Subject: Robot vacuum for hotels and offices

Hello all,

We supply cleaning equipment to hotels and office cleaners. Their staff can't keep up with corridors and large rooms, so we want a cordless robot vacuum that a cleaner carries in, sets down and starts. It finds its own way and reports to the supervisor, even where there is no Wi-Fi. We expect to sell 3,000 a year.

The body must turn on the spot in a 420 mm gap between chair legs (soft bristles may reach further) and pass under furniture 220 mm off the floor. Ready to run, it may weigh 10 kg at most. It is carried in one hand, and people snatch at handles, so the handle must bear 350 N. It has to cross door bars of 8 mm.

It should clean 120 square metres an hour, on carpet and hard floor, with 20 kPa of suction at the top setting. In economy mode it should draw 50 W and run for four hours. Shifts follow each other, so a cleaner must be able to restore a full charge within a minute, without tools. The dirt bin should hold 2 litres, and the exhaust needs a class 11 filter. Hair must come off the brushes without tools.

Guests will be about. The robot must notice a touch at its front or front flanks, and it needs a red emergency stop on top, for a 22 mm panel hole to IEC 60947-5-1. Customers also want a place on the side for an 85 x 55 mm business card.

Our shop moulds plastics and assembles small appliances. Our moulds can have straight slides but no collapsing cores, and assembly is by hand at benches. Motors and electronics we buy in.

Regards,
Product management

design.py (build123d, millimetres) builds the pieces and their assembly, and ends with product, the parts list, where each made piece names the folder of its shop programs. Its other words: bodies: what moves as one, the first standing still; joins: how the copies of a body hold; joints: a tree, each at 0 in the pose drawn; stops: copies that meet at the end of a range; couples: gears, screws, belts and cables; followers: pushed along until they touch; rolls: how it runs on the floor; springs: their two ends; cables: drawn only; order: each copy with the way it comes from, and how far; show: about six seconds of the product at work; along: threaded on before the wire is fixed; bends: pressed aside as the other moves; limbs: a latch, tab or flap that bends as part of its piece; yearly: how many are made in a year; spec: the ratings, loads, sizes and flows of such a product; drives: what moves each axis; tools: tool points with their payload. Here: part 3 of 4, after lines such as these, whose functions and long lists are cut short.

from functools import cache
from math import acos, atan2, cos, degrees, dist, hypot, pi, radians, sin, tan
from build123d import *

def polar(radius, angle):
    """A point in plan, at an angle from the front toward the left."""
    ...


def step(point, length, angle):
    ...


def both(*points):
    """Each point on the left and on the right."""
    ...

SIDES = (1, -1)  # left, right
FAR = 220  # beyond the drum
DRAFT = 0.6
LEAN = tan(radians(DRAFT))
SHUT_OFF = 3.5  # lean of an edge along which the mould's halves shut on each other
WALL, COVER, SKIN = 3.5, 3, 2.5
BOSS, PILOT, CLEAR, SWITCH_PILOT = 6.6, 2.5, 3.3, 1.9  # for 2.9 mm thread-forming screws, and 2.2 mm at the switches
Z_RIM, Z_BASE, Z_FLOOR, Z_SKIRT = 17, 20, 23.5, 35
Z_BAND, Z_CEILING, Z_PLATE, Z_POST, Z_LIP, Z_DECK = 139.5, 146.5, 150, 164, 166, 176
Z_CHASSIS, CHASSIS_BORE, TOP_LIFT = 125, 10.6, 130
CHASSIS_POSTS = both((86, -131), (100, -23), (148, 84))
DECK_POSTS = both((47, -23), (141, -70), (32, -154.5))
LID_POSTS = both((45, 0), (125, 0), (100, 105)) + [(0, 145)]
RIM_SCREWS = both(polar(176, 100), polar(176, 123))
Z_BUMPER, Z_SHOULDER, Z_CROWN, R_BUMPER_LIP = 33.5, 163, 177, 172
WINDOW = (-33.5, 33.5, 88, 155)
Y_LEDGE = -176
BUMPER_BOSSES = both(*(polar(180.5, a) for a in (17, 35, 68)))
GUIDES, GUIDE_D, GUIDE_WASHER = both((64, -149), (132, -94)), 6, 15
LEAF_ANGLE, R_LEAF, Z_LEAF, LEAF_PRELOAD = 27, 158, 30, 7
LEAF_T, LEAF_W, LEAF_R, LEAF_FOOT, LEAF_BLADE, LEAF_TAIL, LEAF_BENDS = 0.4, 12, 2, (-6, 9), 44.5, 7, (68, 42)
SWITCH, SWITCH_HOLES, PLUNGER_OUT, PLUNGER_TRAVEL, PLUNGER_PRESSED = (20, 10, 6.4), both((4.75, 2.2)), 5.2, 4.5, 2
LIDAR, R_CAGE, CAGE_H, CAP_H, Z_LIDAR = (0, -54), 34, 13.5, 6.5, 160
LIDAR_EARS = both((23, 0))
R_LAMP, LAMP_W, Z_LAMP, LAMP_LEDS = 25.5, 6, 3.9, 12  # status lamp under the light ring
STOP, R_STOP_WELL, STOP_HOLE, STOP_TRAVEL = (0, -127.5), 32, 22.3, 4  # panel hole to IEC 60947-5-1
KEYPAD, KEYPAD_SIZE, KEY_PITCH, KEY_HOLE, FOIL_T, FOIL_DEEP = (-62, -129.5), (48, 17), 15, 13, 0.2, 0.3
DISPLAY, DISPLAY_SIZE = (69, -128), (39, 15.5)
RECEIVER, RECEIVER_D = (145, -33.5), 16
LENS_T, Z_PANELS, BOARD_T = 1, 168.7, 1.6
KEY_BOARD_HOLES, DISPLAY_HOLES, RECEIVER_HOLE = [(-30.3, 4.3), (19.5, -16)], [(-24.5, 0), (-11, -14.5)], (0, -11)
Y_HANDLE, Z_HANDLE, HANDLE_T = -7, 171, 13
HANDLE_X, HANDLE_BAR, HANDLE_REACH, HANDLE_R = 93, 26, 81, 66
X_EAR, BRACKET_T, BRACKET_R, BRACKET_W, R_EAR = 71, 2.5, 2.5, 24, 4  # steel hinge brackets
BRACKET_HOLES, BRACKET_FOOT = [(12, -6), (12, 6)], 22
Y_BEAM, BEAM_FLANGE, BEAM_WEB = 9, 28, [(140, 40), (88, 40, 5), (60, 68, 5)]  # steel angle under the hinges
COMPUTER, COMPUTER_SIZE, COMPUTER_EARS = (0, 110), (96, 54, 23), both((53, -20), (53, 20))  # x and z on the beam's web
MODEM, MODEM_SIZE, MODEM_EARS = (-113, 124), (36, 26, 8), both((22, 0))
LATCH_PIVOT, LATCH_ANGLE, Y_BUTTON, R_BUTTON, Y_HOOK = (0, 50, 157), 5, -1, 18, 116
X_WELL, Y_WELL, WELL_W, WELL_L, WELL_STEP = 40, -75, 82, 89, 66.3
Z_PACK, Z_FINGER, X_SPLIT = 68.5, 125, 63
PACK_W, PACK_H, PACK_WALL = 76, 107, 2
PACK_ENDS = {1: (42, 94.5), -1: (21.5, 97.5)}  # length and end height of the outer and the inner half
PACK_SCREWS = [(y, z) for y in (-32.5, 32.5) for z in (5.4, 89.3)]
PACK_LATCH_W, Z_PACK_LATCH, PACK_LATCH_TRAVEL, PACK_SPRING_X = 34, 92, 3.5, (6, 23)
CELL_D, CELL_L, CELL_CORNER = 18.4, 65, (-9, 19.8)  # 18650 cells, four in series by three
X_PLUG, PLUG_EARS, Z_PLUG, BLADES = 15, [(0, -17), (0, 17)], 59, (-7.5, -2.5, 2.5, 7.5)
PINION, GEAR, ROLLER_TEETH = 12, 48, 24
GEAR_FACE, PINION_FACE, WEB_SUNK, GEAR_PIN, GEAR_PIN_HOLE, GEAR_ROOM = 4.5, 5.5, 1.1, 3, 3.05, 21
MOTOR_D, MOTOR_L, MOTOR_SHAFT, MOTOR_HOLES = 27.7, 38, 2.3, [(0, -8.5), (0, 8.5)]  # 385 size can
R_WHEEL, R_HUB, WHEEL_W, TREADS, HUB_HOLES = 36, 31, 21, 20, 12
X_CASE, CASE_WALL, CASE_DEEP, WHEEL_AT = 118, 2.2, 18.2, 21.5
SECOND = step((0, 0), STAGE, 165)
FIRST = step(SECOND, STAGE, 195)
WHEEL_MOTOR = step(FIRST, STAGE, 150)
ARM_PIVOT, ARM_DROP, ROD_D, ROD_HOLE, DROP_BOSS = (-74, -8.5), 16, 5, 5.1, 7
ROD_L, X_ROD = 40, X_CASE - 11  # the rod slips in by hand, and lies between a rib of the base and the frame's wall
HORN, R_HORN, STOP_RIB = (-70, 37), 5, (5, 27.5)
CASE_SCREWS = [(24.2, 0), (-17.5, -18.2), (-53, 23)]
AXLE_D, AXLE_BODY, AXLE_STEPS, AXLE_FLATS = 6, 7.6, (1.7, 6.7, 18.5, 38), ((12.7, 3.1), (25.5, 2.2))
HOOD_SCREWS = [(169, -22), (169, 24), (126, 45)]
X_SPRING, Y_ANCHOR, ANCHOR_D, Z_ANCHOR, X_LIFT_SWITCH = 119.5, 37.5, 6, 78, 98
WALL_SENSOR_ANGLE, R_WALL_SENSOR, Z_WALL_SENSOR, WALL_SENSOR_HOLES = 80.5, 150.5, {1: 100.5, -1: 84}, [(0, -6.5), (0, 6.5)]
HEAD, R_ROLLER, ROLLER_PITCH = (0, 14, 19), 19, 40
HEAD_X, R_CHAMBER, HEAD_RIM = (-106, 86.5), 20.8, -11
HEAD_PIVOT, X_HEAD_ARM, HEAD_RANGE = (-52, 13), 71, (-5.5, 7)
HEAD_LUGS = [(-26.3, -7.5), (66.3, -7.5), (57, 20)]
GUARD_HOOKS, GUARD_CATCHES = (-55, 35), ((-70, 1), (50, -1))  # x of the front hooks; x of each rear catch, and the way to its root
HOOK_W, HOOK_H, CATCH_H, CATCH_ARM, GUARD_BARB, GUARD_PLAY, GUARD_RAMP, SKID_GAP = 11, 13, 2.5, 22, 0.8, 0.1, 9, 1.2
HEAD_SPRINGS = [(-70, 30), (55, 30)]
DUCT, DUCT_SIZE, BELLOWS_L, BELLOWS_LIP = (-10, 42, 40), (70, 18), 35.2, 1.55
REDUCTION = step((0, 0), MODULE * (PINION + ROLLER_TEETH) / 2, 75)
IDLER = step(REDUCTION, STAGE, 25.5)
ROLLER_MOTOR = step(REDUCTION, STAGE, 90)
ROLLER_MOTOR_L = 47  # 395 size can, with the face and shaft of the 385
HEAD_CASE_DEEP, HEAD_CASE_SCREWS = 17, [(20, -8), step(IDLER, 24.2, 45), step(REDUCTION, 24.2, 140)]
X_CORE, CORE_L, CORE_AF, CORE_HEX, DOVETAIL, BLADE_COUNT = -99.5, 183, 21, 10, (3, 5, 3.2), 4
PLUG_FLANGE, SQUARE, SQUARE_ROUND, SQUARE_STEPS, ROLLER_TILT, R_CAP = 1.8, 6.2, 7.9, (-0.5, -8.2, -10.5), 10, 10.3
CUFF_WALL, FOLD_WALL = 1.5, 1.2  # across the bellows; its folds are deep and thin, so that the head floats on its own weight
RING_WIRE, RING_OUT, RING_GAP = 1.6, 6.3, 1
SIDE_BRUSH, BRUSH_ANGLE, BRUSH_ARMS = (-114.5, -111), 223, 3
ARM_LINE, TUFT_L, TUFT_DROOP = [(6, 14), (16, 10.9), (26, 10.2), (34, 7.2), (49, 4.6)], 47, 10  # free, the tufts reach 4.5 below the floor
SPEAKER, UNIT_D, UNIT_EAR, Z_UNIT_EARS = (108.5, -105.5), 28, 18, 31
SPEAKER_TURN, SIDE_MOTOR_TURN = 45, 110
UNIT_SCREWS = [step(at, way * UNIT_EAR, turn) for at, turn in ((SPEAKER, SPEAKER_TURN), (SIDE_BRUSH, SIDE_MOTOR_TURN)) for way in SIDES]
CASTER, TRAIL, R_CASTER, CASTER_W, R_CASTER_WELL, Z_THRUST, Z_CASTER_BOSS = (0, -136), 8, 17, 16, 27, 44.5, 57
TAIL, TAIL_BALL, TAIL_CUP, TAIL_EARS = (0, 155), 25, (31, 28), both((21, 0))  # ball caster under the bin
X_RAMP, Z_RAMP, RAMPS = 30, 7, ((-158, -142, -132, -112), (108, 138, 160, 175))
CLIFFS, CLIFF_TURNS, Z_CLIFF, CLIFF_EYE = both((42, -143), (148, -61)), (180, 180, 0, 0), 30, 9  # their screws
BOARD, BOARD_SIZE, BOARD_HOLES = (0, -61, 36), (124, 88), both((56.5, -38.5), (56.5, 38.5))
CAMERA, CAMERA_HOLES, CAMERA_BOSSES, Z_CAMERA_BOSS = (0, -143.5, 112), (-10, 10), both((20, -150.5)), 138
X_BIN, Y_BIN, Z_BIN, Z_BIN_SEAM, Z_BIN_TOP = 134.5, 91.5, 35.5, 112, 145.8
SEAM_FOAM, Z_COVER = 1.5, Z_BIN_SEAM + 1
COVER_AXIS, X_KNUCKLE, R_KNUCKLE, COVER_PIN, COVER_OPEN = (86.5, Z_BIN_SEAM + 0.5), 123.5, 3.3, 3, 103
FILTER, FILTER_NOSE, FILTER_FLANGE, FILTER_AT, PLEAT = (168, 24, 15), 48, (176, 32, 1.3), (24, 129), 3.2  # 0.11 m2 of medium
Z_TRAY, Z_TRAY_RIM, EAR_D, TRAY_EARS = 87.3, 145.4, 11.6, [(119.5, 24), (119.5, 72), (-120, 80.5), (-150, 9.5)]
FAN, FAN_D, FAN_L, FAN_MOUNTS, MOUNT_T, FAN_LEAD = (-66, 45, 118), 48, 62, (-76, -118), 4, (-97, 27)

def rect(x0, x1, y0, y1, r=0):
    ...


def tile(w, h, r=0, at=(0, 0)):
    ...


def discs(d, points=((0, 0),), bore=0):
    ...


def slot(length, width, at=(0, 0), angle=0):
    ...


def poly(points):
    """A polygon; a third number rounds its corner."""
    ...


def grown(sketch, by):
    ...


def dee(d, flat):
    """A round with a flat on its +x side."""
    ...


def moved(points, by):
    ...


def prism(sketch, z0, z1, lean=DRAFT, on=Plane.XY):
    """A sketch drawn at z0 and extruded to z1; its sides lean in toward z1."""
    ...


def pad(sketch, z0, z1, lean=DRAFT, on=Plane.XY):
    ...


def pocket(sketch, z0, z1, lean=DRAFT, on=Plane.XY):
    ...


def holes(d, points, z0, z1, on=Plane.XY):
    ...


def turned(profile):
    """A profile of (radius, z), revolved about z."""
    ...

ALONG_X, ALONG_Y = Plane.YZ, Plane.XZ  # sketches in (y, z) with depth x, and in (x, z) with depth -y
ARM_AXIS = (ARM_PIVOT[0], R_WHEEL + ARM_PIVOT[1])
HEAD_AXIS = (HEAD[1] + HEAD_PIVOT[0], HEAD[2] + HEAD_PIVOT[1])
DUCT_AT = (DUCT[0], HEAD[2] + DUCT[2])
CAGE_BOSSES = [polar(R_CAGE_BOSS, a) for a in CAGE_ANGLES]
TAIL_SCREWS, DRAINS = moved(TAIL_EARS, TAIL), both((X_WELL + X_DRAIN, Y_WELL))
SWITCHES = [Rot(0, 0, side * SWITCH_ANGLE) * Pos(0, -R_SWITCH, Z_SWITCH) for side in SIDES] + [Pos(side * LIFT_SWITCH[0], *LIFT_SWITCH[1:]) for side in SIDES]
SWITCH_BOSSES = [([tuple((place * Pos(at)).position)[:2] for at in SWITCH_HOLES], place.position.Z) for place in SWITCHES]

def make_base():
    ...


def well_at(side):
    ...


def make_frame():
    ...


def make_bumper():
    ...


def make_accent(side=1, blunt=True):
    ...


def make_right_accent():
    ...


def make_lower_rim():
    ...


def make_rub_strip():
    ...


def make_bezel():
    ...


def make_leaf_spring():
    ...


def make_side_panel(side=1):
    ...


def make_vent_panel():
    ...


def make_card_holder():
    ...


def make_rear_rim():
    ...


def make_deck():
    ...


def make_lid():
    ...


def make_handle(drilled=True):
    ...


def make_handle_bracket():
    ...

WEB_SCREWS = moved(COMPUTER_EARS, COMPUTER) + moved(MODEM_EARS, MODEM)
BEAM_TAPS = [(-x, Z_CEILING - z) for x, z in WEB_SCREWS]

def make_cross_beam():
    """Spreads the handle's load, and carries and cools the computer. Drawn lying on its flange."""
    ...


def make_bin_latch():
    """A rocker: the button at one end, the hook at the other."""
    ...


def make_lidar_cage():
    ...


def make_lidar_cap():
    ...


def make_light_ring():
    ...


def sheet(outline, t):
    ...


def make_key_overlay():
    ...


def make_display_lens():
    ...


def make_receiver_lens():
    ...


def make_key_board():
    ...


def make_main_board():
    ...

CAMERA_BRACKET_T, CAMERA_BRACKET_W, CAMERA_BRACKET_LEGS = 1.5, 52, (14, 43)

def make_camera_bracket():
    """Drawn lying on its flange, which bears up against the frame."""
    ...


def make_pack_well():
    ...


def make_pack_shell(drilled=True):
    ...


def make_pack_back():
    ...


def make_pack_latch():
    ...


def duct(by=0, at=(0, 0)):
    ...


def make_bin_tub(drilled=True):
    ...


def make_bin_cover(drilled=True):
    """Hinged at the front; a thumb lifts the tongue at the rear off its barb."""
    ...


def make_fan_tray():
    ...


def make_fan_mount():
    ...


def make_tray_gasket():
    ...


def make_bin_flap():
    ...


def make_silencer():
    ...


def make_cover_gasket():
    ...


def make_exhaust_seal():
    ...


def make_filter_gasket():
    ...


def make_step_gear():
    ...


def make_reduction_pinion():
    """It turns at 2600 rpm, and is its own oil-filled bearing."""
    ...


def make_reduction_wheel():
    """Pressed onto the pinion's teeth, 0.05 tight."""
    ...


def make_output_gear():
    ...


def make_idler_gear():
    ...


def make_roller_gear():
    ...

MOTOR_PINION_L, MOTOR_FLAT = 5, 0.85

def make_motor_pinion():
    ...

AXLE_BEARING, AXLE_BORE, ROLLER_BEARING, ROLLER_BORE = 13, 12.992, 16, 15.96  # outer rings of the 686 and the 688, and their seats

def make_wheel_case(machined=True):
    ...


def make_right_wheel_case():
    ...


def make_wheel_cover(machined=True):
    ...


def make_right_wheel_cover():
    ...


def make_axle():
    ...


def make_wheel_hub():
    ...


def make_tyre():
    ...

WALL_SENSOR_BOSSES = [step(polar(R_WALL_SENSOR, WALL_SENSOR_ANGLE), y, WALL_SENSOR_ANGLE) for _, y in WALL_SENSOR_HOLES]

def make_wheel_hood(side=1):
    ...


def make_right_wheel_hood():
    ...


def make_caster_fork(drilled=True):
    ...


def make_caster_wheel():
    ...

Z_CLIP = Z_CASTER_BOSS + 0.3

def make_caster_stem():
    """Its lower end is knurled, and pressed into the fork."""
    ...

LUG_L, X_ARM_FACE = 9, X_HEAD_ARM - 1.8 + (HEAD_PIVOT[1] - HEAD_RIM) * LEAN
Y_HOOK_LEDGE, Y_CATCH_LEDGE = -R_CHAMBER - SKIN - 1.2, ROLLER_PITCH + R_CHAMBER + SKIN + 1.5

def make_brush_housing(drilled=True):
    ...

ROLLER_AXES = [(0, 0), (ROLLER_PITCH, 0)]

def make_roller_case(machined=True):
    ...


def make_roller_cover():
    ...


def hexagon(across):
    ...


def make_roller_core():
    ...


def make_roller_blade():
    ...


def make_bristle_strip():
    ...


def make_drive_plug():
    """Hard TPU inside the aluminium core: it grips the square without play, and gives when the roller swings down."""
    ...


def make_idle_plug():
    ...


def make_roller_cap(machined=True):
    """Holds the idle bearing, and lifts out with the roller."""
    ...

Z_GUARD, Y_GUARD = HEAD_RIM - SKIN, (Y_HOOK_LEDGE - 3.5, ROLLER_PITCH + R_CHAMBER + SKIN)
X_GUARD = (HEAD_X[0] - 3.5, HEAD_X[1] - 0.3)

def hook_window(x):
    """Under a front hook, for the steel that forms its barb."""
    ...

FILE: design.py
def make_brush_guard():
    """It hangs on two hooks at the front, and on two sprung catches at the rear that a finger draws back."""
    with BuildPart() as p:
        z, (front, rear), rise = Z_GUARD, Y_GUARD, GUARD_RAMP
        ramp = [(front + 0.7, HEAD_RIM), (front - rise + 2.4, z + rise + 0.8), (front - rise, z + rise + 0.8), (front - rise, z + rise)]
        pad(poly([(front, z, 4), (rear, z), (rear, HEAD_RIM), *ramp]), *X_GUARD, 0, ALONG_X)
        pocket(rect(HEAD_X[1] - LUG_L - 1, FAR, -FAR, 0), HEAD_RIM, 0, 0)  # clears the gear case's lug
        pocket(Sketch([rect(X_CORE - 1, X_CORE + CORE_L + 0.5, y - 17, y + 17, 1).face() for y, _ in ROLLER_AXES]), z, HEAD_RIM, 0)
        pad(rect(HEAD_X[0] + SKIN + 0.3, X_GUARD[1], ROLLER_PITCH / 2 - 1, ROLLER_PITCH / 2 + 1), HEAD_RIM, HEAD_RIM + 3, 5)  # locates it between the housing's ends
        sole = SKID_GAP - HEAD[2]
        skids = Sketch([tile(2.1, FAR, at=(x, 0)).face() for x in (X_CORE - 2.6, X_GUARD[1] - 1.1)])  # they carry the head once the blades have given a little
        add(prism(poly([(10, z), (36, sole, 20), (48, sole, 10), (58, z)]), -FAR, FAR, 0, ALONG_X) & prism(skids, z, sole - 1))
        for x in GUARD_HOOKS:
            y, top = Y_HOOK_LEDGE + HOOK_H * LEAN, HEAD_RIM + HOOK_H + 0.1
            hook = poly([(y - 1.8, HEAD_RIM), (Y_HOOK_LEDGE - GUARD_PLAY, HEAD_RIM), (y - GUARD_PLAY, top), (y + GUARD_BARB, top), (y + GUARD_BARB, top + 0.4), (y - 0.5, top + 3.4), (y - 1.6, top + 3.4)])
            add(prism(hook, x - 6, x + 6, 0, ALONG_X) & prism(tile(HOOK_W, FAR, at=(x, 0)), HEAD_RIM, top + 4, SHUT_OFF))
            pocket(hook_window(x), z, HEAD_RIM, 0)
            pad(rect(x - 8, x + 8, GUARD_PLAY - R_CHAMBER, 2 - R_CHAMBER), HEAD_RIM, HEAD_RIM + 3, 5)  # inside the wall: a knock from behind can't push the hook off
        for x, way in GUARD_CATCHES:
            y, top, root = Y_CATCH_LEDGE + GUARD_PLAY, HEAD_RIM + CATCH_H + 0.1, x + way * CATCH_ARM
            tab = rect(x - way * 17, x - way * 5, y + 2.4, y + 4.4)
            arm = rect(x - way * 7, root + way * 5, y, y + 2) + rect(x - way * 7, x - way * 5, y, y + 4.4) + tab
            pad(arm + rect(root, root + way * 5, rear - 1, y + 1), z, HEAD_RIM, 0)
            pad(arm, HEAD_RIM, top + 3)
            pad(grown(tab, -0.1), top + 3, top + 7)
            pad(poly([(y + 0.5, top), (Y_CATCH_LEDGE - GUARD_BARB, top), (Y_CATCH_LEDGE - GUARD_BARB, top + 0.4), (y + 0.5, top + 3)]), x - 4.5, x + 4.5, 0, ALONG_X)
    return p.part


LIP_SECTION = moved([(0, 0), (5.5, 0), (5.5, -1), (3.7, -1.1), (7.3, -4.7), (6.6, -5.4), (2.3, -1.1), (0.6, -0.9)], (Y_GUARD[1] - 6, Z_GUARD))


def make_suction_lip():
    """Trails behind the rollers, holds the suction at the floor, and folds over what it meets."""
    return sheet(poly(LIP_SECTION), CORE_L)


FOLDS = [(0.3, 1.6, CUFF_WALL), (2, 2, CUFF_WALL), (6, 2, CUFF_WALL),  # along, outward and wall; lips grip the collar and press on the bin
         (10.5, 7, FOLD_WALL), (15, 1, FOLD_WALL), (19, 8, FOLD_WALL), (22.5, 1, FOLD_WALL), (26, 8, FOLD_WALL),
         (29.5, 2, CUFF_WALL), (BELLOWS_L, 2, CUFF_WALL), (BELLOWS_L + BELLOWS_LIP, 2 + BELLOWS_LIP, CUFF_WALL)]


def bellows_body(walls):
    """The passage, widened by so many walls."""
    with BuildPart() as p:
        loft([Plane.XY.offset(z) * duct(out + walls * wall) for z, out, wall in FOLDS], ruled=True)
    return p.part


def make_bellows():
    with BuildPart() as p:
        add(bellows_body(1))
        pad(duct(7), BELLOWS_L - 1.8, BELLOWS_L, 0)  # bears on the wall of the bay
        add(bellows_body(0), mode=Mode.SUBTRACT)
    return p.part


RING = (DUCT_SIZE[0] / 2 + RING_OUT, DUCT_SIZE[1] / 2 + RING_OUT, 5 + RING_OUT)  # half its width and height, and its corners


def make_bellows_ring():
    """Holds a fold open against the vacuum."""
    with BuildPart() as p:
        x, y, r = RING
        with BuildLine() as path:
            FilletPolyline((x, RING_GAP / 2), (x, y), (-x, y), (-x, -y), (x, -y), (x, -RING_GAP / 2), radius=r)
        sweep(Plane((x, RING_GAP / 2), z_dir=(0, 1, 0)) * discs(RING_WIRE), path.line)
    return p.part


# ---- Side brush
Z_BRUSH_SEAT, BRUSH_HEX, TUFT_D, TUFT_DEEP = 13, 7, 2.6, 8
Z_NUB, NUB_H, NUB_W = Z_BRUSH_SEAT + 3, 0.3, 2  # two nubs in the hub snap into a groove on the shaft


def tuft_at(k):
    return Rot(0, 0, 360 * k / BRUSH_ARMS) * Pos(ARM_LINE[-1][0], 0, ARM_LINE[-1][1]) * Rot(0, 90 + TUFT_DROOP, 0)


def make_side_brush(drilled=True):
    with BuildPart() as arm:
        section = poly([(3.6, 0), (2.8, 2.2), (-2.8, 2.2), (-3.6, 0), (-2.8, -2.2), (2.8, -2.2)])
        loft([ALONG_X.offset(r) * (Pos(0, z) * section) for r, z in ARM_LINE], ruled=True)
    with BuildPart() as p:
        add(turned([(0, Z_BRUSH_SEAT - SKIN), (8.2, Z_BRUSH_SEAT - SKIN), (9, 13.5), (8.6, Z_BASE - 1), (0, Z_BASE - 1)]))
        with PolarLocations(0, BRUSH_ARMS):
            add(arm.part)
        pocket(poly(hexagon(BRUSH_HEX + 0.05)), Z_BASE, Z_BRUSH_SEAT, 0)
        for way in SIDES:  # nubs with slopes of 30 degrees, so that a hand can pull the brush off
            y = BRUSH_HEX / 2 - NUB_H
            pad(poly([(way * y, Z_NUB), (way * (y + 0.6), Z_NUB - 1.04), (way * (y + 0.6), Z_NUB + 1.04)]), -NUB_W / 2, NUB_W / 2, 0, ALONG_X)
        for k in range(BRUSH_ARMS if drilled else 0):
            add(tuft_at(k) * prism(discs(TUFT_D), 1, -TUFT_DEEP, 0), mode=Mode.SUBTRACT)
    return p.part


# ---- Bought parts
def make_tuft():
    with BuildPart() as p:
        height = ARM_LINE[-1][1]
        lying = [(0.3 * TUFT_L, 2.35, 3.3, 2.4), (0.65 * TUFT_L, 1.1, 4.2, 2), (TUFT_L, 0.8, 5, 1.6)]  # along the floor, height, width, thickness
        loft([discs(TUFT_D + 0.05), *(Rot(0, -TUFT_DROOP, 0) * Pos(height - z, 0, along) * slot(w, t, angle=90) for along, z, w, t in lying)], ruled=True)
        pad(discs(TUFT_D + 0.05), 0, 1 - TUFT_DEEP, 0)
    return p.part


def make_screw(d, length, head, height, point=0):
    """A pan head with a cross recess; a thread-forming screw has a point."""
    with BuildPart() as p:
        tip = [(0.1 * d, -length), (d / 2, point - length)] if point else [(0.38 * d, -length), (d / 2, 0.12 * d - length)]
        add(turned([(0, -length), *tip, (d / 2, 0), (head / 2, 0), (head / 2, 0.5 * height), (0.32 * head, height), (0, height)]))
        pocket(tile(0.5 * head, 0.12 * head) + tile(0.12 * head, 0.5 * head), height, 0.4 * height, 0)
    return p.part


def make_ring(bore, d, length):
    return sheet(discs(d, bore=bore), length)


def make_dowel(d, length):
    c = d / 10
    return turned([(0, 0), (d / 2 - c, 0), (d / 2, c), (d / 2, length - c), (d / 2 - c, length), (0, length)])


def make_lock_nut():
    with BuildPart() as p:
        pad(poly(hexagon(7)), 0, 3.2, 0)
        pad(discs(6.8), 3.2, 5, 0)
        holes(4, [(0, 0)], 0, 5)
    return p.part


def make_cable_tie():
    with BuildPart() as p:
        pad(duct(4.4) + tile(3.6, 4.6, at=(DUCT_SIZE[0] / 2 + 5.4, 0)) - duct(3.3), 2.4, 4.9, 0)
    return p.part


def make_tail_cup():
    with BuildPart() as p:
        r, top = TAIL_CUP[0] / 2, TAIL_CUP[1]
        add(turned([(0, Z_RAMP), (r - 3, Z_RAMP), (r, Z_RAMP + 4), (r, top), (0, top)]))
        pad(slot(2 * TAIL_EARS[0][0] + 9, 9) - discs(CLEAR, TAIL_EARS), Z_BASE - SKIN, Z_BASE, 0)
        with Locations((0, 0, TAIL_BALL / 2)):
            Sphere(TAIL_BALL / 2 + 0.05, mode=Mode.SUBTRACT)
    return p.part


def make_tail_ball():
    with BuildPart() as p:
        Sphere(TAIL_BALL / 2)
    return p.part


def make_lamp():
    with BuildPart() as p:
        pad(discs(2 * R_LAMP + LAMP_W, bore=2 * R_LAMP - LAMP_W), 0, 0.8, 0)
        with PolarLocations(R_LAMP, LAMP_LEDS):
            Box(2, 2, 1.5, align=(Align.CENTER, Align.CENTER, Align.MIN))
    return p.part


def make_clip():
    return sheet(discs(11, bore=5) - poly([(0, 2), (0, -2), (6, -2.6), (6, 2.6)]), 0.7)


def make_motor(length, encoder):
    with BuildPart() as p:
        pad(discs(MOTOR_D), 0, -length, 0)
        chamfer(p.edges().filter_by(GeomType.CIRCLE), 0.8)
        pad(discs(10), 0, 2, 0)
        pad(discs(24 if encoder else 10), -length, -length - (7 if encoder else 3), 0)
        if not encoder:
            for at in both((10, 0)):
                pad(tile(0.6, 2.8, at=at), -length, -length - 4, 0)
        holes(MOTOR_SHAFT + 0.06, [(0, 0)], 2, -length + 2)
        holes(2.5, MOTOR_HOLES, 0, -4.5)
    return p.part


def make_motor_shaft(length, out):
    with BuildPart() as p:
        pad(discs(MOTOR_SHAFT), -length + 2, out - MOTOR_PINION_L, 0)
        pad(dee(MOTOR_SHAFT, MOTOR_FLAT), out - MOTOR_PINION_L, out, 0)
    return p.part


def make_side_motor():
    with BuildPart() as p:
        pad(discs(UNIT_D), Z_FLOOR - Z_UNIT_EARS, 11, 0)
        pad(slot(2 * UNIT_EAR + 8, 8) - discs(CLEAR, both((UNIT_EAR, 0))), 0, SKIN, 0)
        pad(discs(24.4), 11, 31, 0)
        holes(5.06, [(0, 0)], -7.5, 4)
    return p.part


def make_side_shaft():
    with BuildPart() as p:
        end = Z_BRUSH_SEAT - Z_UNIT_EARS
        pad(discs(5), 4, end + 6.5, 0)
        pad(poly(hexagon(BRUSH_HEX)), end + 6.5, end, 0)
        groove = Z_NUB - Z_UNIT_EARS
        pocket(discs(12, bore=BRUSH_HEX - 2 * NUB_H - 0.2), groove - 0.6, groove + 0.6, 0)
    return p.part


def make_speaker():
    with BuildPart() as p:
        r, floor = UNIT_D / 2, Z_FLOOR - Z_UNIT_EARS
        add(turned([(0, -4), (r - 2, floor), (r, floor), (r, SKIN), (10, 5), (10, 10), (0, 10)]))
        pad(slot(2 * UNIT_EAR + 8, 8) - discs(CLEAR, both((UNIT_EAR, 0))), 0, SKIN, 0)
    return p.part


def make_fan():
    with BuildPart() as p:
        r = FAN_D / 2
        add(turned([(14, 0), (18, 0), (r, 5), (r, FAN_L), (r - 2, FAN_L), (r - 2, 6), (14, 3)]))
        pad(discs(28), 20, FAN_L + 4, 0)
        pad(tile(FAN_D - 2, 1.5) + tile(1.5, FAN_D - 2), 22, 40, 0)
        holes(4.06, [(0, 0)], 20, 45)
    return p.part


def make_impeller():
    with BuildPart() as p:
        add(turned([(0, 5), (3, 6), (6, 14), (20, 17.5), (20, 19), (2, 19), (2, 45), (0, 45)]))
        pad(Sketch([(Rot(0, 0, 40 * k) * Pos(5, 0) * Rot(0, 0, 25) * rect(0, 15, -0.4, 0.4)).face() for k in range(9)]), 8, 18, 0)
    return p.part


def make_lidar():
    with BuildPart() as p:
        pad(tile(35, 35, 4), 0, 19.5, 0)
        pad(slot(53, 7), 0, SKIN, 0)
        holes(CLEAR, LIDAR_EARS, 0, SKIN)
        holes(10.06, [(0, 0)], 19.5, 12)
    return p.part


def make_lidar_head():
    with BuildPart() as p:
        pad(discs(34), 20, 30, 0)
        pad(discs(10), 20, 12, 0)
        holes(6, both((6, 25)), 13, 20, ALONG_Y)  # laser and lens
    return p.part


def make_stop_body():
    with BuildPart() as p:
        add(turned([(0, -20), (11, -20), (11, 0), (15, 0), (15, 5.5), (6.05, 5.5), (6.05, -6), (0, -6)]))
    return p.part


def make_stop_head():
    with BuildPart() as p:
        add(turned([(0, STOP_TRAVEL - 6), (6, STOP_TRAVEL - 6), (6, 5.5 + STOP_TRAVEL), (15, 5.5 + STOP_TRAVEL), (15, 17), (19, 18), (19, 24.5, 2.5), (12, 26.5, 15), (0, 26.8)]))
        pad(discs(1.6, [step((0, 0), 19, a) for a in range(0, 360, 10)]), 18.5, 22.8, 0)
    return p.part


def make_stop_nut():
    return make_ring(22, 28, 5)


def make_stop_block():
    with BuildPart() as p:
        pad(tile(30, 23.6, 2), 0, -36, 0)
        holes(21.96, [(0, 0)], 0, -8)
    return p.part


def make_switch():
    with BuildPart() as p:
        pad(tile(*SWITCH[:2]), 0, SWITCH[2], 0)
        holes(2.35, SWITCH_HOLES, 0, SWITCH[2])
        pocket(tile(3.6, 2.7, at=(0, SWITCH[2] / 2)), SWITCH[1] / 2, 2 - PLUNGER_TRAVEL, 0, ALONG_Y)
        for at in both((8, SWITCH[1] / 2 + 1.5)):
            pad(tile(0.5, 3, at=at), 2, 4.4, 0)
    return p.part


def make_plunger():
    with BuildPart() as p:
        pad(tile(3.5, 2.6, at=(0, SWITCH[2] / 2)), 2, SWITCH[1] / 2 + PLUNGER_OUT, 0, ALONG_Y)
    return p.part


def make_cliff_sensor():
    with BuildPart() as p:
        pad(tile(15, 9, 1, (0, CLIFF_EYE)), Z_FLOOR - Z_CLIFF, 3, 0)
        pad(tile(12, 6, 1, (0, CLIFF_EYE)), Z_FLOOR - Z_CLIFF, Z_BASE + 0.5 - Z_CLIFF, 0)
        pad(rect(-3.5, 3.5, -3.5, 6, 2), 0, 2, 0)
        holes(CLEAR, [(0, 0)], 0, 2)
    return p.part


def make_wall_sensor():
    with BuildPart() as p:
        pad(poly([(8, -5.5), (22, -5.5), (22, 14), (28.5, 25, 2), (28.5, 33, 3), (20, 37), (8, 37)]), -13, 13, 0, ALONG_Y)
        chamfer(p.edges().filter_by(lambda e: abs(e.center().Y) > 12.9), 1.2)
        pocket(rect(-9, 9, -2, 21, 1.5), 19, 30, 0, ALONG_X)
        pad(rect(-4, 9, -11, 11, 2), 0, SKIN, 0)
        holes(CLEAR, WALL_SENSOR_HOLES, 0, SKIN)
    return p.part


def make_camera():
    with BuildPart() as p:
        pad(tile(14, 32, 2), 0, 13.5, 0)
        pad(discs(8, [(0, 6.5)]) + tile(8, 7, 1, (0, -7)), 13.5, 14.5, 0)
        holes(3, [(0, z) for z in CAMERA_HOLES], 0, 5)
    return p.part


def cased(size, ears):
    """A unit's case, with ears for M2.5 screws."""
    with BuildPart() as p:
        pad(tile(*size[:2], 3), 0, size[2], 0)
        pad(Sketch([slot(20, 8, (x - 6 * (1 if x > 0 else -1), y)).face() for x, y in ears]), 0, 2, 0)
        holes(2.8, ears, 0, 2)
    return p.part


def make_computer():
    with BuildPart() as p:
        w, h, t = COMPUTER_SIZE
        add(cased(COMPUTER_SIZE, COMPUTER_EARS))
        pocket(Sketch([tile(4, h + 2, at=(6 * k, 0)).face() for k in range(-7, 8)]), t, t - 9, 0)  # fins
        pocket(rect(-w, w, -h, 14 - h / 2), t, t - 9, 0)  # strip for the sockets
    return p.part


def make_display():
    with BuildPart() as p:
        pad(poly([(-28, 6.5), (19, 6.5), (19, -6.5), (-7, -18), (-15, -18), (-28, -6.5)]), 0, BOARD_T, 0)
        pad(tile(32, 11.5), BOARD_T, 4, 0)
        holes(3.2, DISPLAY_HOLES, 0, BOARD_T)
    return p.part


def make_receiver():
    with BuildPart() as p:
        pad(rect(-6, 6, -15, 7, 1), 0, BOARD_T, 0)
        pad(tile(5, 5, 1), BOARD_T, 5.5, 0)
        holes(3.2, [RECEIVER_HOLE], 0, BOARD_T)
    return p.part


def make_cell_block():
    with BuildPart() as p:
        centres = [(CELL_CORNER[0] + i * CELL_D, CELL_CORNER[1] + k * CELL_D) for i in range(3) for k in range(4)]
        pad(discs(CELL_D - 0.2, centres), -CELL_L / 2, CELL_L / 2, 0, ALONG_Y)
        for way in SIDES:  # cell holders, with the nickel straps and the protection board
            pad(tile(3 * CELL_D, 4 * CELL_D, 3, (CELL_CORNER[0] + CELL_D, CELL_CORNER[1] + 1.5 * CELL_D)), way * (CELL_L / 2 - 4), way * (CELL_L / 2 + 2.9), 0, ALONG_Y)
    return p.part


def make_pack_socket():
    with BuildPart() as p:
        pad(rect(-16, -0.05, -12, 12), 0.1, 9.5, 0)
        pad(rect(-16, -0.05, -14.5, 14.5), PACK_WALL + 0.2, PACK_WALL + 2.4, 0)
        for y in BLADES:
            pocket(tile(8.4, 1, at=(X_WELL + X_PLUG - X_SPLIT, y)), 0, 8.5, 0)
    return p.part


def make_pack_plug():
    with BuildPart() as p:
        pad(tile(12, 42, 3), -2, 0, 0)
        pad(tile(12, 24), 0, Z_PACK - Z_PLUG, 0)
        for y in BLADES:
            pad(tile(8, 1, at=(0, y)), -5, Z_PACK - Z_PLUG + 7.5, 0)
        holes(CLEAR, PLUG_EARS, -2, 0)
    return p.part


def make_gauge():
    with BuildPart() as p:
        pad(tile(13, 33, 2), 0, 0.5, 0)
        pad(discs(7.5, [(0, 9)]), 0.5, 0.9, 0)
    return p.part


def make_filter():
    """It plugs into the bin's cover, and its nose reaches into the fan tray."""
    with BuildPart() as p:
        w, h, tail = FILTER
        pad(tile(w, h, 3), FILTER_NOSE, -tail, 0)
        pad(tile(*FILTER_FLANGE[:2], 3), 0, FILTER_FLANGE[2], 0)
        for way in SIDES:  # barbs that catch behind the cover's wall
            pad(poly([(way * (h / 2 - 0.2), -3.25), (way * (h / 2 + 0.4), -3.5), (way * (h / 2 - 0.2), -6)]), -30, 30, 0, ALONG_X)
        count = int((w - 8) / PLEAT)
        for face, fold, shift in ((FILTER_NOSE, 2 - tail, 0.25), (-tail, FILTER_NOSE - 2, 0.75)):
            pocket(Sketch([tile(PLEAT / 2 - 0.4, h - 5, at=(PLEAT * (k + shift - count / 2), 0)).face() for k in range(count)]), face, fold, 0)
    return p.part


# ---- Where the copies stand
ACROSS = Plane.YZ.location  # a piece's x, y, z along the robot's y, z, x
OVER = Rot(180, 0, 0)
FORWARD, REARWARD = Rot(90, 0, 0), Rot(-90, 0, 0)


def level(point, z):
    return Pos(point[0], point[1], z)


def radial(radius, angle, z):
    return level(polar(radius, angle), z) * Rot(0, 0, angle - 90)


def in_arm(side, at, depth, turn=0):
    """A place in a wheel module; the piece's z points outward."""
    return Pos(side * (X_CASE + depth), at[0], R_WHEEL + at[1]) * ACROSS * Rot(0, 0, turn) * (Location() if side > 0 else OVER)


def in_head(at, depth, turn=0):
    """A place in the rollers' gear case."""
    return Pos(HEAD_X[1] + depth, HEAD[1] + at[0], HEAD[2] + at[1]) * ACROSS * Rot(0, 0, turn)


def on_web(at, out=0):
    return Pos(at[0], Y_BEAM - BRACKET_T - out, at[1]) * FORWARD


def pack_at(side):
    return Pos(side * X_SPLIT, Y_WELL, Z_PACK) * Rot(0, 0, 90 - 90 * side)


def meshed(a, turn, count, b, other):
    """How the gear at b stands when it meshes with the one at a."""
    way = degrees(atan2(b[1] - a[1], b[0] - a[0]))
    return way + 180 + 180 / other - (turn - way) * count / other


SECOND_TURN = meshed((0, 0), 0, GEAR, SECOND, PINION)
FIRST_TURN = meshed(SECOND, SECOND_TURN, GEAR, FIRST, PINION)
WHEEL_MOTOR_TURN = meshed(FIRST, FIRST_TURN, GEAR, WHEEL_MOTOR, PINION)
REDUCTION_TURN = meshed(ROLLER_AXES[0], 0, ROLLER_TEETH, REDUCTION, PINION)
IDLER_TURN = meshed(REDUCTION, REDUCTION_TURN, PINION, IDLER, GEAR)
ROLLER_TURNS = (0, meshed(IDLER, IDLER_TURN, GEAR, ROLLER_AXES[1], ROLLER_TEETH))
ROLLER_MOTOR_TURN = meshed(REDUCTION, REDUCTION_TURN, GEAR, ROLLER_MOTOR, PINION)
ROLLERS = list(zip(ROLLER_AXES, ROLLER_TURNS))
CORE_AT = X_CORE - HEAD_X[1]
BRUSH = level(SIDE_BRUSH, 0) * Rot(0, 0, BRUSH_ANGLE)
BELLOWS_AT = Pos(HEAD) * Pos(DUCT) * Rot(DRAFT, 0, 0) * REARWARD
FILTER_SEAT = Pos(FILTER_AT[0], Y_BIN, FILTER_AT[1]) * FORWARD
FLAP_AT = Pos(DUCT[0], Y_BIN + COVER + (Z_BIN_SEAM - DUCT_AT[1]) * LEAN + 1, DUCT_AT[1]) * Rot(90 + DRAFT, 0, 0)
Z_WHEEL_SPRING, Y_WHEEL_SPRING = R_WHEEL + HORN[1], (HORN[0] + R_HORN, Y_ANCHOR - ANCHOR_D / 2 + 0.05)
Z_ROOF = HEAD[2] + R_CHAMBER + SKIN
# Coil springs: wire, outside, active coils, free and fitted length
WHEEL_SPRING = (1.2, 9, 50, 75, Y_WHEEL_SPRING[1] - Y_WHEEL_SPRING[0])  # its hooks reach 9 further: 18 N at the tyre, so the robot's weight keeps the arm on its stop
HEAD_SPRING = (0.65, 11, 24, 55, Z_TRAY - Z_ROOF)
BUTTON_SPRING = (0.8, 9.4, 10, 38, Z_DECK - 1 - Z_PLATE)
PACK_SPRING = (0.5, 6, 8, 22, PACK_SPRING_X[1] - PACK_SPRING_X[0])
PACK_SLOPE = degrees(atan2(PACK_H - PACK_ENDS[1][1], PACK_ENDS[1][0]))
BRACKETS = [Pos(side * X_EAR, Y_HANDLE, Z_PLATE) * Rot(0, 0, 90 - 90 * side) for side in SIDES]


def coil(spring):
    wire, outer, _, _, length = spring
    return make_ring(outer - 2 * wire, outer, length)


def make_wheel_spring():
    return coil(WHEEL_SPRING)


def make_head_spring():
    return coil(HEAD_SPRING)


def make_button_spring():
    return coil(BUTTON_SPRING)


def make_pack_spring():
    return coil(PACK_SPRING)


def down(points, z):
    return [level(at, z) for at in points]


def up(points, z):
    return [level(at, z) * OVER for at in points]


# The thread-forming screws, by what they fasten
SCREWS = {
    **{f"wheel cover {side}": [in_arm(side, at, CASE_DEEP + 2) for at in CASE_SCREWS] for side in SIDES},
    **{f"wall sensor {side}": down([(side * x, y) for x, y in WALL_SENSOR_BOSSES], Z_WALL_SENSOR[side] + SKIN) for side in SIDES},
    **{f"pack {side}": [pack_at(side) * Pos(SKIN, y, z) * ACROSS for y, z in PACK_SCREWS] for side in SIDES},
    **{f"plug {side}": [well_at(side) * place for place in up(moved(PLUG_EARS, (X_PLUG, 0)), Z_PLUG - 2)] for side in SIDES},
    "roller case": [in_head(at, SKIN) for at in HEAD_LUGS],
    "roller cover": [in_head(at, HEAD_CASE_DEEP + 2) for at in HEAD_CASE_SCREWS],
    "floor": down(UNIT_SCREWS, Z_UNIT_EARS + SKIN) + down(CLIFFS, Z_CLIFF + 2) + down(both(polar(R_LEAF, LEAF_ANGLE)), Z_LEAF + LEAF_T),
    "tail": up(TAIL_SCREWS, Z_BASE - SKIN),
    "hoods": up(both(*HOOD_SCREWS), Z_BASE),
    "anchors": down(both((X_SPRING, Y_ANCHOR)), Z_ANCHOR + 0.8),
    "main board": down(moved(BOARD_HOLES, BOARD), BOARD[2] + BOARD_T),
    "rim": up(RIM_SCREWS, Z_CEILING),
    "lidar": down(moved(LIDAR_EARS, LIDAR), Z_LIDAR + SKIN),
    "cage": up(moved(CAGE_BOSSES, LIDAR), Z_POST - SKIN),
    "panels": down(moved(KEY_BOARD_HOLES, KEYPAD) + moved(DISPLAY_HOLES, DISPLAY) + moved([RECEIVER_HOLE], RECEIVER), Z_PANELS + BOARD_T),
    "lid": up(LID_POSTS, Z_POST - SKIN),
    "deck": up(DECK_POSTS, Z_POST - SKIN),
    "camera": up(CAMERA_BOSSES, Z_CAMERA_BOSS - CAMERA_BRACKET_T),
    "tray": up(TRAY_EARS, Z_TRAY_RIM - SKIN),
    "chassis": up(CHASSIS_POSTS, Z_CHASSIS - SKIN),
    "lower rim": up(BUMPER_BOSSES, Z_BUMPER - SKIN),
    "guides": up(GUIDES, Z_RIM - 0.8),
}
MOTOR_PLACES = [in_arm(side, WHEEL_MOTOR, 0, -30) for side in SIDES] + [in_head(ROLLER_MOTOR, 0, -90)]
AXLE_BEARINGS = [in_arm(side, (0, 0), depth) for side in SIDES for depth in (AXLE_STEPS[0], AXLE_STEPS[2])]
ROLLER_BEARINGS = [in_head(at, depth) for at in ROLLER_AXES for depth in (1, CORE_AT - 8)]
BRACKET_STUDS = [place * level(at, 0) for place in BRACKETS for at in BRACKET_HOLES]

if __name__ == "__main__":
    accent, axle, hub, tyre, step_gear, output_gear, pinion = make_accent(), make_axle(), make_wheel_hub(), make_tyre(), make_step_gear(), make_output_gear(), make_motor_pinion()
    roller_gear, core, blade, bristles, drive_plug, idle_plug, cap = make_roller_gear(), make_roller_core(), make_roller_blade(), make_bristle_strip(), make_drive_plug(), make_idle_plug(), make_roller_cap()
    well, shell, back, pack_latch, cells, socket, plug, gauge = make_pack_well(), make_pack_shell(), make_pack_back(), make_pack_latch(), make_cell_block(), make_pack_socket(), make_pack_plug(), make_gauge()
    leaf, bracket, ring, mount, tuft = make_leaf_spring(), make_handle_bracket(), make_bellows_ring(), make_fan_mount(), make_tuft()
    wheel_motor, wheel_shaft, switch, plunger, cliff, wall_sensor = make_motor(MOTOR_L, True), make_motor_shaft(MOTOR_L, 7.5), make_switch(), make_plunger(), make_cliff_sensor(), make_wall_sensor()
    screw, small_screw = make_screw(2.9, 9.5, 5.5, 2.4, 2.3), make_screw(2.2, 13, 4.2, 1.8, 1.8)
    motor_screw, beam_screw, m3, m3_short = make_screw(2.5, 6, 5, 2.1), make_screw(2.5, 5, 5, 2.1), make_screw(3, 8, 5.6, 2.4), make_screw(3, 5, 5.6, 2.4)
    washer, gear_pin = make_ring(3.2, 9, 0.8), make_dowel(GEAR_PIN, 20)
    assembly = Compound(children=[
        Location() * make_base(),  # Base-1
        Location() * make_frame(),  # Frame-1
        Location() * make_bumper(),  # Bumper-1
        Location() * accent,  # Left trim-1
        Location() * make_right_accent(),  # Right trim-1
        Location() * make_lower_rim(),  # Lower rim-1
        Location() * make_rub_strip(),  # Rub strip-1
        Pos(0, Y_LEDGE, (WINDOW[2] + WINDOW[3]) / 2) * FORWARD * make_bezel(),  # Bezel-1
        *[radial(R_LEAF, side * LEAF_ANGLE, Z_LEAF) * leaf for side in SIDES],  # Leaf spring
        Location() * make_side_panel(),  # Side panel-1
        Location() * make_vent_panel(),  # Vent panel-1
        Location() * make_card_holder(),  # Card holder-1
        Location() * make_rear_rim(),  # Rear rim-1
        Location() * make_deck(),  # Deck-1
        Location() * make_lid(),  # Lid-1
        Pos(0, Y_HANDLE, Z_HANDLE) * make_handle(),  # Handle-1
        *[place * bracket for place in BRACKETS],  # Handle bracket
        *[Pos(x, Y_HANDLE, Z_HANDLE) * ACROSS * make_dowel(4, 24) for x in (HANDLE_X - 25, 1 - HANDLE_X)],  # Handle pin
        Pos(0, Y_BEAM, Z_CEILING) * Rot(0, 0, -90) * OVER * make_cross_beam(),  # Cross beam-1
        on_web(COMPUTER) * make_computer(),  # Computer-1
        on_web(MODEM) * cased(MODEM_SIZE, MODEM_EARS),  # Modem-1
        Pos(LATCH_PIVOT) * make_bin_latch(),  # Bin latch-1
        Pos(0, Y_BUTTON, Z_PLATE) * make_button_spring(),  # Button spring-1

        level(LIDAR, Z_DECK) * make_lidar_cage(),  # Lidar cage-1
        level(LIDAR, Z_DECK + CAGE_H) * make_lidar_cap(),  # Lidar cap-1
        level(LIDAR, Z_DECK + CAGE_H + CAP_H - 1) * make_light_ring(),  # Light ring-1
        level(LIDAR, Z_DECK + CAGE_H + Z_LAMP) * make_lamp(),  # Status lamp-1
        level(LIDAR, Z_LIDAR) * make_lidar(),  # Lidar-1
        level(LIDAR, Z_LIDAR) * make_lidar_head(),  # Lidar head-1
        level(STOP, Z_PLATE) * make_stop_body(),  # Stop button-1
        level(STOP, Z_PLATE) * make_stop_head(),  # Stop button head-1
        level(STOP, Z_CEILING - 5) * make_stop_nut(),  # Stop button nut-1
        level(STOP, Z_PLATE - 12) * make_stop_block(),  # Stop contact block-1
        level(KEYPAD, Z_PANELS) * make_key_board(),  # Key board-1
        level(KEYPAD, Z_DECK - FOIL_DEEP) * make_key_overlay(),  # Key overlay-1
        level(DISPLAY, Z_PANELS) * make_display(),  # Display-1
        level(DISPLAY, Z_DECK - LENS_T) * make_display_lens(),  # Display lens-1
        level(RECEIVER, Z_PANELS) * make_receiver(),  # Remote receiver-1
        level(RECEIVER, Z_DECK - LENS_T) * make_receiver_lens(),  # Receiver lens-1
        Pos(CAMERA) * FORWARD * make_camera(),  # Depth sensor-1
        Pos(0, CAMERA[1] + CAMERA_BRACKET_T, Z_CAMERA_BOSS) * Rot(0, 0, -90) * OVER * make_camera_bracket(),  # Sensor bracket-1
        *[well_at(side) * well for side in SIDES],  # Pack well
        *[well_at(side) * Pos(X_PLUG, 0, Z_PLUG) * plug for side in SIDES],  # Pack plug
        *[pack_at(side) * shell for side in SIDES],  # Pack shell
        *[pack_at(side) * back for side in SIDES],  # Pack back
        *[pack_at(side) * pack_latch for side in SIDES],  # Pack latch
        *[pack_at(side) * Pos(PACK_SPRING_X[0], 0, Z_PACK_LATCH + 1.5) * ACROSS * make_pack_spring() for side in SIDES],  # Pack spring
        *[pack_at(side) * cells for side in SIDES],  # Cell block
        *[pack_at(side) * socket for side in SIDES],  # Pack socket
        *[pack_at(side) * Pos(0, 0, PACK_H) * Rot(0, PACK_SLOPE, 0) * Pos(28, 0, 0) * Rot(0, 0, 180) * gauge for side in SIDES],  # Charge gauge
        Location() * make_bin_tub(),  # Bin tub-1
        Location() * make_bin_cover(),  # Bin cover-1
        Pos(0, 0, Z_COVER - SEAM_FOAM) * make_cover_gasket(),  # Cover gasket-1
        *[Pos(side * X_KNUCKLE - 6, *COVER_AXIS) * ACROSS * make_dowel(COVER_PIN, 12) for side in SIDES],  # Cover pin
        FILTER_SEAT * make_filter(),  # Filter-1
        FILTER_SEAT * Pos(0, 0, FILTER_FLANGE[2]) * make_filter_gasket(),  # Filter gasket-1
        FLAP_AT * make_bin_flap(),  # Bin flap-1
        Location() * make_fan_tray(),  # Fan tray-1
        Location() * make_exhaust_seal(),  # Exhaust seal-1
        Pos(0, 0, Z_TRAY + SKIN) * make_silencer(),  # Silencer-1
        Pos(0, 0, Z_TRAY_RIM) * make_tray_gasket(),  # Tray gasket-1
        *[Pos(x - MOUNT_T / 2, *FAN[1:]) * ACROSS * mount for x in FAN_MOUNTS],  # Fan mount
        Pos(FAN) * ACROSS * OVER * make_fan(),  # Fan-1
        Pos(FAN) * ACROSS * OVER * make_impeller(),  # Fan impeller-1
        Pos(X_CASE, 0, R_WHEEL) * ACROSS * make_wheel_case(),  # Left wheel case-1
        Pos(-X_CASE, 0, R_WHEEL) * ACROSS * make_right_wheel_case(),  # Right wheel case-1
        Pos(X_CASE, 0, R_WHEEL) * ACROSS * make_wheel_cover(),  # Left wheel cover-1
        Pos(-X_CASE, 0, R_WHEEL) * ACROSS * make_right_wheel_cover(),  # Right wheel cover-1
        Location() * make_wheel_hood(),  # Left wheel hood-1
        Location() * make_right_wheel_hood(),  # Right wheel hood-1
        *[place * wheel_motor for place in MOTOR_PLACES[:2]],  # Wheel motor
        *[in_arm(side, WHEEL_MOTOR, 0, WHEEL_MOTOR_TURN) * wheel_shaft for side in SIDES],  # Wheel motor shaft
        *[in_arm(side, WHEEL_MOTOR, 2.5, WHEEL_MOTOR_TURN) * pinion for side in SIDES],  # Motor pinion
        in_head(ROLLER_MOTOR, 11.7, ROLLER_MOTOR_TURN) * pinion,  # Motor pinion-3
        *[in_arm(side, at, depth, turn) * step_gear for side in SIDES for at, depth, turn in ((FIRST, 2.7, FIRST_TURN), (SECOND, 7.9, SECOND_TURN))],  # Step gear
        in_head(REDUCTION, 16.5, REDUCTION_TURN) * OVER * make_reduction_pinion(),  # Reduction pinion-1
        in_head(REDUCTION, 16.5, REDUCTION_TURN) * OVER * make_reduction_wheel(),  # Reduction wheel-1
        *[in_arm(side, at, depth) * gear_pin for side in SIDES for at, depth in ((FIRST, -2.3), (SECOND, CASE_WALL))],  # Gear pin
        *[in_head(at, 1) * gear_pin for at in (REDUCTION, IDLER)],  # Gear pin
        *[in_arm(side, (0, 0), AXLE_FLATS[0][0]) * output_gear for side in SIDES],  # Output gear
        *[in_arm(side, (0, 0), 0) * axle for side in SIDES],  # Axle
        *[place * make_ring(6, 8.2, 5) for place in AXLE_BEARINGS],  # Axle bearing inner ring
        *[place * make_ring(8.6, AXLE_BEARING, 5) for place in AXLE_BEARINGS],  # Axle bearing outer ring
        *[in_arm(side, (0, 0), WHEEL_AT) * hub for side in SIDES],  # Wheel hub
        *[in_arm(side, (0, 0), WHEEL_AT) * tyre for side in SIDES],  # Tyre
        *[Pos(x, *ARM_AXIS) * ACROSS * make_dowel(ROD_D, ROD_L) for x in (X_ROD, -X_ROD - ROD_L)],  # Arm rod
        *[Pos(side * X_SPRING, Y_WHEEL_SPRING[0], Z_WHEEL_SPRING) * REARWARD * make_wheel_spring() for side in SIDES],  # Wheel spring
        *[radial(R_WALL_SENSOR, side * WALL_SENSOR_ANGLE, Z_WALL_SENSOR[side]) * wall_sensor for side in SIDES],  # Wall sensor
        *[place * switch for place in SWITCHES],  # Switch
        *[place * plunger for place in SWITCHES],  # Switch plunger
        Pos(HEAD) * make_brush_housing(),  # Brush housing-1
        Pos(HEAD) * make_brush_guard(),  # Brush guard-1
        in_head((0, 0), CORE_AT) * make_suction_lip(),  # Suction lip-1
        in_head((0, 0), 0) * make_roller_case(),  # Roller gear case-1
        in_head((0, 0), 0) * make_roller_cover(),  # Roller gear cover-1
        MOTOR_PLACES[2] * make_motor(ROLLER_MOTOR_L, False),  # Roller motor-1
        in_head(ROLLER_MOTOR, 0, ROLLER_MOTOR_TURN) * make_motor_shaft(ROLLER_MOTOR_L, 16.7),  # Roller motor shaft-1
        in_head(IDLER, 6.6, IDLER_TURN) * make_idler_gear(),  # Idler gear-1
        *[in_head(at, 0, turn) * roller_gear for at, turn in ROLLERS],  # Roller gear
        *[in_head(at, CORE_AT, turn) * core for at, turn in ROLLERS],  # Roller core
        *[in_head(ROLLER_AXES[0], CORE_AT, ROLLER_TURNS[0] + 360 * k / BLADE_COUNT) * bristles for k in range(BLADE_COUNT)],  # Bristle strip
        *[in_head(ROLLER_AXES[1], CORE_AT, ROLLER_TURNS[1] + 360 * k / BLADE_COUNT) * blade for k in range(BLADE_COUNT)],  # Roller blade
        *[in_head(at, CORE_AT + CORE_L, turn) * drive_plug for at, turn in ROLLERS],  # Drive plug
        *[in_head(at, CORE_AT, turn) * OVER * idle_plug for at, turn in ROLLERS],  # Idle plug
        *[in_head(at, CORE_AT - 2.3) * Rot(0, 180, 0) * cap for at in ROLLER_AXES],  # Roller cap
        *[place * make_ring(8, 10.6, 5) for place in ROLLER_BEARINGS],  # Roller bearing inner ring
        *[place * make_ring(11, ROLLER_BEARING, 5) for place in ROLLER_BEARINGS],  # Roller bearing outer ring
        *[Pos(side * X_HEAD_ARM - 8, *HEAD_AXIS) * ACROSS * make_dowel(4, 16) for side in SIDES],  # Head pin
        *[place * make_head_spring() for place in down(moved(HEAD_SPRINGS, HEAD), Z_ROOF)],  # Head spring
        BELLOWS_AT * make_bellows(),  # Bellows-1
        *[BELLOWS_AT * Pos(0, 0, z) * ring for z, out, _ in FOLDS[4:] if out > RING_OUT],  # Bellows ring
        BELLOWS_AT * make_cable_tie(),  # Bellows tie-1
        BRUSH * make_side_brush(),  # Side brush-1
        *[BRUSH * tuft_at(k) * tuft for k in range(BRUSH_ARMS)],  # Bristle tuft
        level(SIDE_BRUSH, Z_UNIT_EARS) * Rot(0, 0, SIDE_MOTOR_TURN) * make_side_motor(),  # Side brush motor-1
        BRUSH * Pos(0, 0, Z_UNIT_EARS) * make_side_shaft(),  # Side brush shaft-1
        level(CASTER, 0) * make_caster_fork(),  # Caster fork-1
        level(CASTER, 0) * make_caster_stem(),  # Caster stem-1
        level(CASTER, Z_CLIP + 0.05) * make_clip(),  # Caster clip-1
        Pos(0, CASTER[1] + TRAIL, R_CASTER) * ACROSS * make_caster_wheel(),  # Caster wheel-1
        Pos(-12, CASTER[1] + TRAIL, R_CASTER) * ACROSS * make_dowel(4, 24),  # Caster axle-1
        level(TAIL, 0) * make_tail_cup(),  # Tail caster-1
        level(TAIL, TAIL_BALL / 2) * make_tail_ball(),  # Tail ball-1
        *[level(at, Z_CLIFF) * Rot(0, 0, turn) * cliff for at, turn in zip(CLIFFS, CLIFF_TURNS)],  # Cliff sensor
        level(SPEAKER, Z_UNIT_EARS) * Rot(0, 0, SPEAKER_TURN) * make_speaker(),  # Speaker-1
        Pos(BOARD) * make_main_board(),  # Main board-1
        *[place * screw for job in SCREWS.values() for place in job],  # Screw
        *[place * small_screw for at, top in SWITCH_BOSSES for place in down(at, top + SWITCH[2])],  # Switch screw
        *[place * level(at, t) * motor_screw for place, t in zip(MOTOR_PLACES, (CASE_WALL, CASE_WALL, SKIN)) for at in MOTOR_HOLES],  # Motor screw
        *[in_arm(side, (0, 0), AXLE_STEPS[3] + 1.1) * m3 for side in SIDES],  # Hub screw
        *[Pos(0, CAMERA[1] + CAMERA_BRACKET_T, CAMERA[2] + z) * REARWARD * m3_short for z in CAMERA_HOLES],  # Unit screw
        *[on_web(at, 2) * beam_screw for at in WEB_SCREWS],  # Beam screw
        *[place * Pos(0, 0, BRACKET_T) * OVER * make_dowel(4, 15) for place in BRACKET_STUDS],  # Bracket stud
        *[place * Pos(0, 0, Z_CEILING - Z_PLATE - BRACKET_T) * OVER * make_lock_nut() for place in BRACKET_STUDS],  # Bracket nut
        *[in_arm(side, (0, 0), AXLE_STEPS[3] + 0.3) * washer for side in SIDES],  # Washer
        *[place * washer for place in down(both((X_SPRING, Y_ANCHOR)), Z_ANCHOR)],  # Washer
        *[place * make_ring(3.2, GUIDE_WASHER, 0.8) for place in down(GUIDES, Z_RIM - 0.8)],  # Guide washer
    ])


# ---- The product
GREY, DARK, BLUE, YELLOW, BLACK, WHITE = "#77797b plastic", "#5c5e60 plastic", "#42b6f5 plastic", "#ffd040 plastic", "black plastic", "white plastic"
NYLON, POLYESTER, ACETAL = "PA6-GF30", "PBT-GF30", "acetal (POM)"
UP, DOWN, LEFT, RIGHT, FRONT, REAR = [0, 0, 1], [0, 0, -1], [1, 0, 0], [-1, 0, 0], [0, -1, 0], [0, 1, 0]
HANDS = ((1, "left", 1), (2, "right", -1))


def made(folder, material, finish, **more):
    return {"folder": folder, "material": material, "finish": finish, **more}


def bought(name, finish, material, grams, **more):
    return {"bought": name, "finish": finish, "material": material, "grams": grams, **more}


def tapped(d, pitch, start, end, male=False):
    return {"male": male, "d": d, "pitch": pitch, "from": list(start), "to": list(end)}


def copies(name, *numbers):
    return [f"{name}-{n}" for n in numbers]


def screws(job):
    jobs = list(SCREWS)
    first = 1 + sum(len(SCREWS[j]) for j in jobs[:jobs.index(job)])
    return copies("Screw", *range(first, first + len(SCREWS[job])))


def point(place):
    return list(place.position)


def put(names, way=None, travel=40, **more):
    return {"put": [names] if isinstance(names, str) else names, **({"from": way, "travel": travel} if way else {}), **more}


def swung_in(roller, at):
    """A roller is pushed onto its square at a slant, and its cap swings up into the housing."""
    x, z = step((0, 0), SQUARE_STEPS[2] - 1, ROLLER_TILT)
    return put(roller, turn={"at": point(in_head(at, (CORE_AT + CORE_L + SQUARE_STEPS[1]) / 2)), "axis": FRONT, "angle": ROLLER_TILT}, path=[[x, 0, z], [0, 0, -60]])


def group(name, *steps):
    return {"group": name, "steps": list(steps)}


def hinge(name, on, at, axis, **more):
    return {"name": name, "type": "hinge", "on": on, "moves": name, "at": list(at), "axis": axis, **more}


def slide(name, on, at, axis, travel, **more):
    return {"name": name, "type": "slide", "on": on, "moves": name, "at": list(at), "axis": axis, "range": travel, **more}


def bearing(kind, n):
    return [f"{kind} bearing outer ring-{n}", f"{kind} bearing inner ring-{n}"]


MOTOR_THREADS = [tapped(2.5, 0.45, (*at, 0), (*at, -4.5)) for at in MOTOR_HOLES]
WHEEL_DRIVE = "DC motor 385, 24 V 12 W, 5100 rpm, with Hall encoder"
ROLLER_DRIVE = "DC motor 395, 24 V 25 W, 10400 rpm, cooled by its own impeller"
SIDE_DRIVE = "DC gear motor 24 V 3 W, 50:1, 150 rpm, grooved hexagon output"
BLOWER = "brushless fan motor 28.8 V 200 W, 20 kPa, with driver"
SCANNER = "360 degree lidar with spindle motor, 5 V 1.5 W"
STOP_SWITCH = "emergency stop button, 22 mm, twist release"
MICROSWITCH = "snap-action microswitch 20 x 10 x 6.4, 30 V 0.1 A, with overtravel plunger: trips at 0.8 of 4.5 mm"
BALL_CASTER = "flanged ball caster with a 25 mm acetal ball, 100 N"

pieces = {
    "Base": made("base", POLYESTER, DARK),
    "Frame": made("frame", POLYESTER, DARK),
    "Bumper": made("bumper", "PC-ABS", GREY),
    "Left trim": made("left_trim", "ABS", "#9fd0f5 plastic"),
    "Right trim": made("right_trim", "ABS", "#9fd0f5 plastic"),
    "Lower rim": made("lower_rim", "PC-ABS", GREY),
    "Rub strip": made("rub_strip", "rubber EPDM", GREY),
    "Bezel": made("bezel", "PC", BLACK),
    "Leaf spring": made("leaf_spring", "stainless spring steel 301", "stainless steel", flexible=True),
    "Side panel": made("side_panel", "PC-ABS", GREY),
    "Vent panel": made("vent_panel", "PC-ABS", GREY),
    "Card holder": made("card_holder", "PC", "clear"),
    "Rear rim": made("rear_rim", "PC-ABS", BLUE),
    "Deck": made("deck", "PC-ABS", BLUE),
    "Lid": made("lid", "PC-ABS", BLUE),
    "Handle": made("handle", NYLON, YELLOW),
    "Handle bracket": made("handle_bracket", "galvanised steel DX51D", "zinc steel"),
    "Handle pin": {"bought": "ISO2338 4x24"},
    "Cross beam": made("cross_beam", "galvanised steel DX51D", "zinc steel", threads=[tapped(2.5, 0.45, (0, y, z), (BRACKET_T, y, z)) for y, z in BEAM_TAPS]),
    "Computer": bought("single-board computer with Wi-Fi in a finned case, 5 V 6 W", "aluminium", "aluminium", 190),
    "Modem": bought("4G modem with SIM and aerial, 5 V 2 W", BLACK, "ABS", 20),
    "Bin latch": made("bin_latch", NYLON, YELLOW),
    "Button spring": made("button_spring", "spring steel", "steel"),
    "Lidar cage": made("lidar_cage", "PC", GREY),
    "Lidar cap": made("lidar_cap", "PC", GREY),
    "Light ring": made("light_ring", "PC", WHITE),
    "Status lamp": bought("ring of 12 amber LEDs with resistors, 57 x 45, 5 V 0.3 W", WHITE, "FR4", 2),
    "Lidar": bought(SCANNER, BLACK, "PC", 32),
    "Lidar head": bought(SCANNER, BLACK, "PC", 15),
    "Stop button": bought(STOP_SWITCH, BLACK, "PA6", 25, threads=[tapped(22, 1, (0, 0, -1), (0, 0, -11), True)]),
    "Stop button head": bought(STOP_SWITCH, "#c0353c plastic", "PA6", 18),
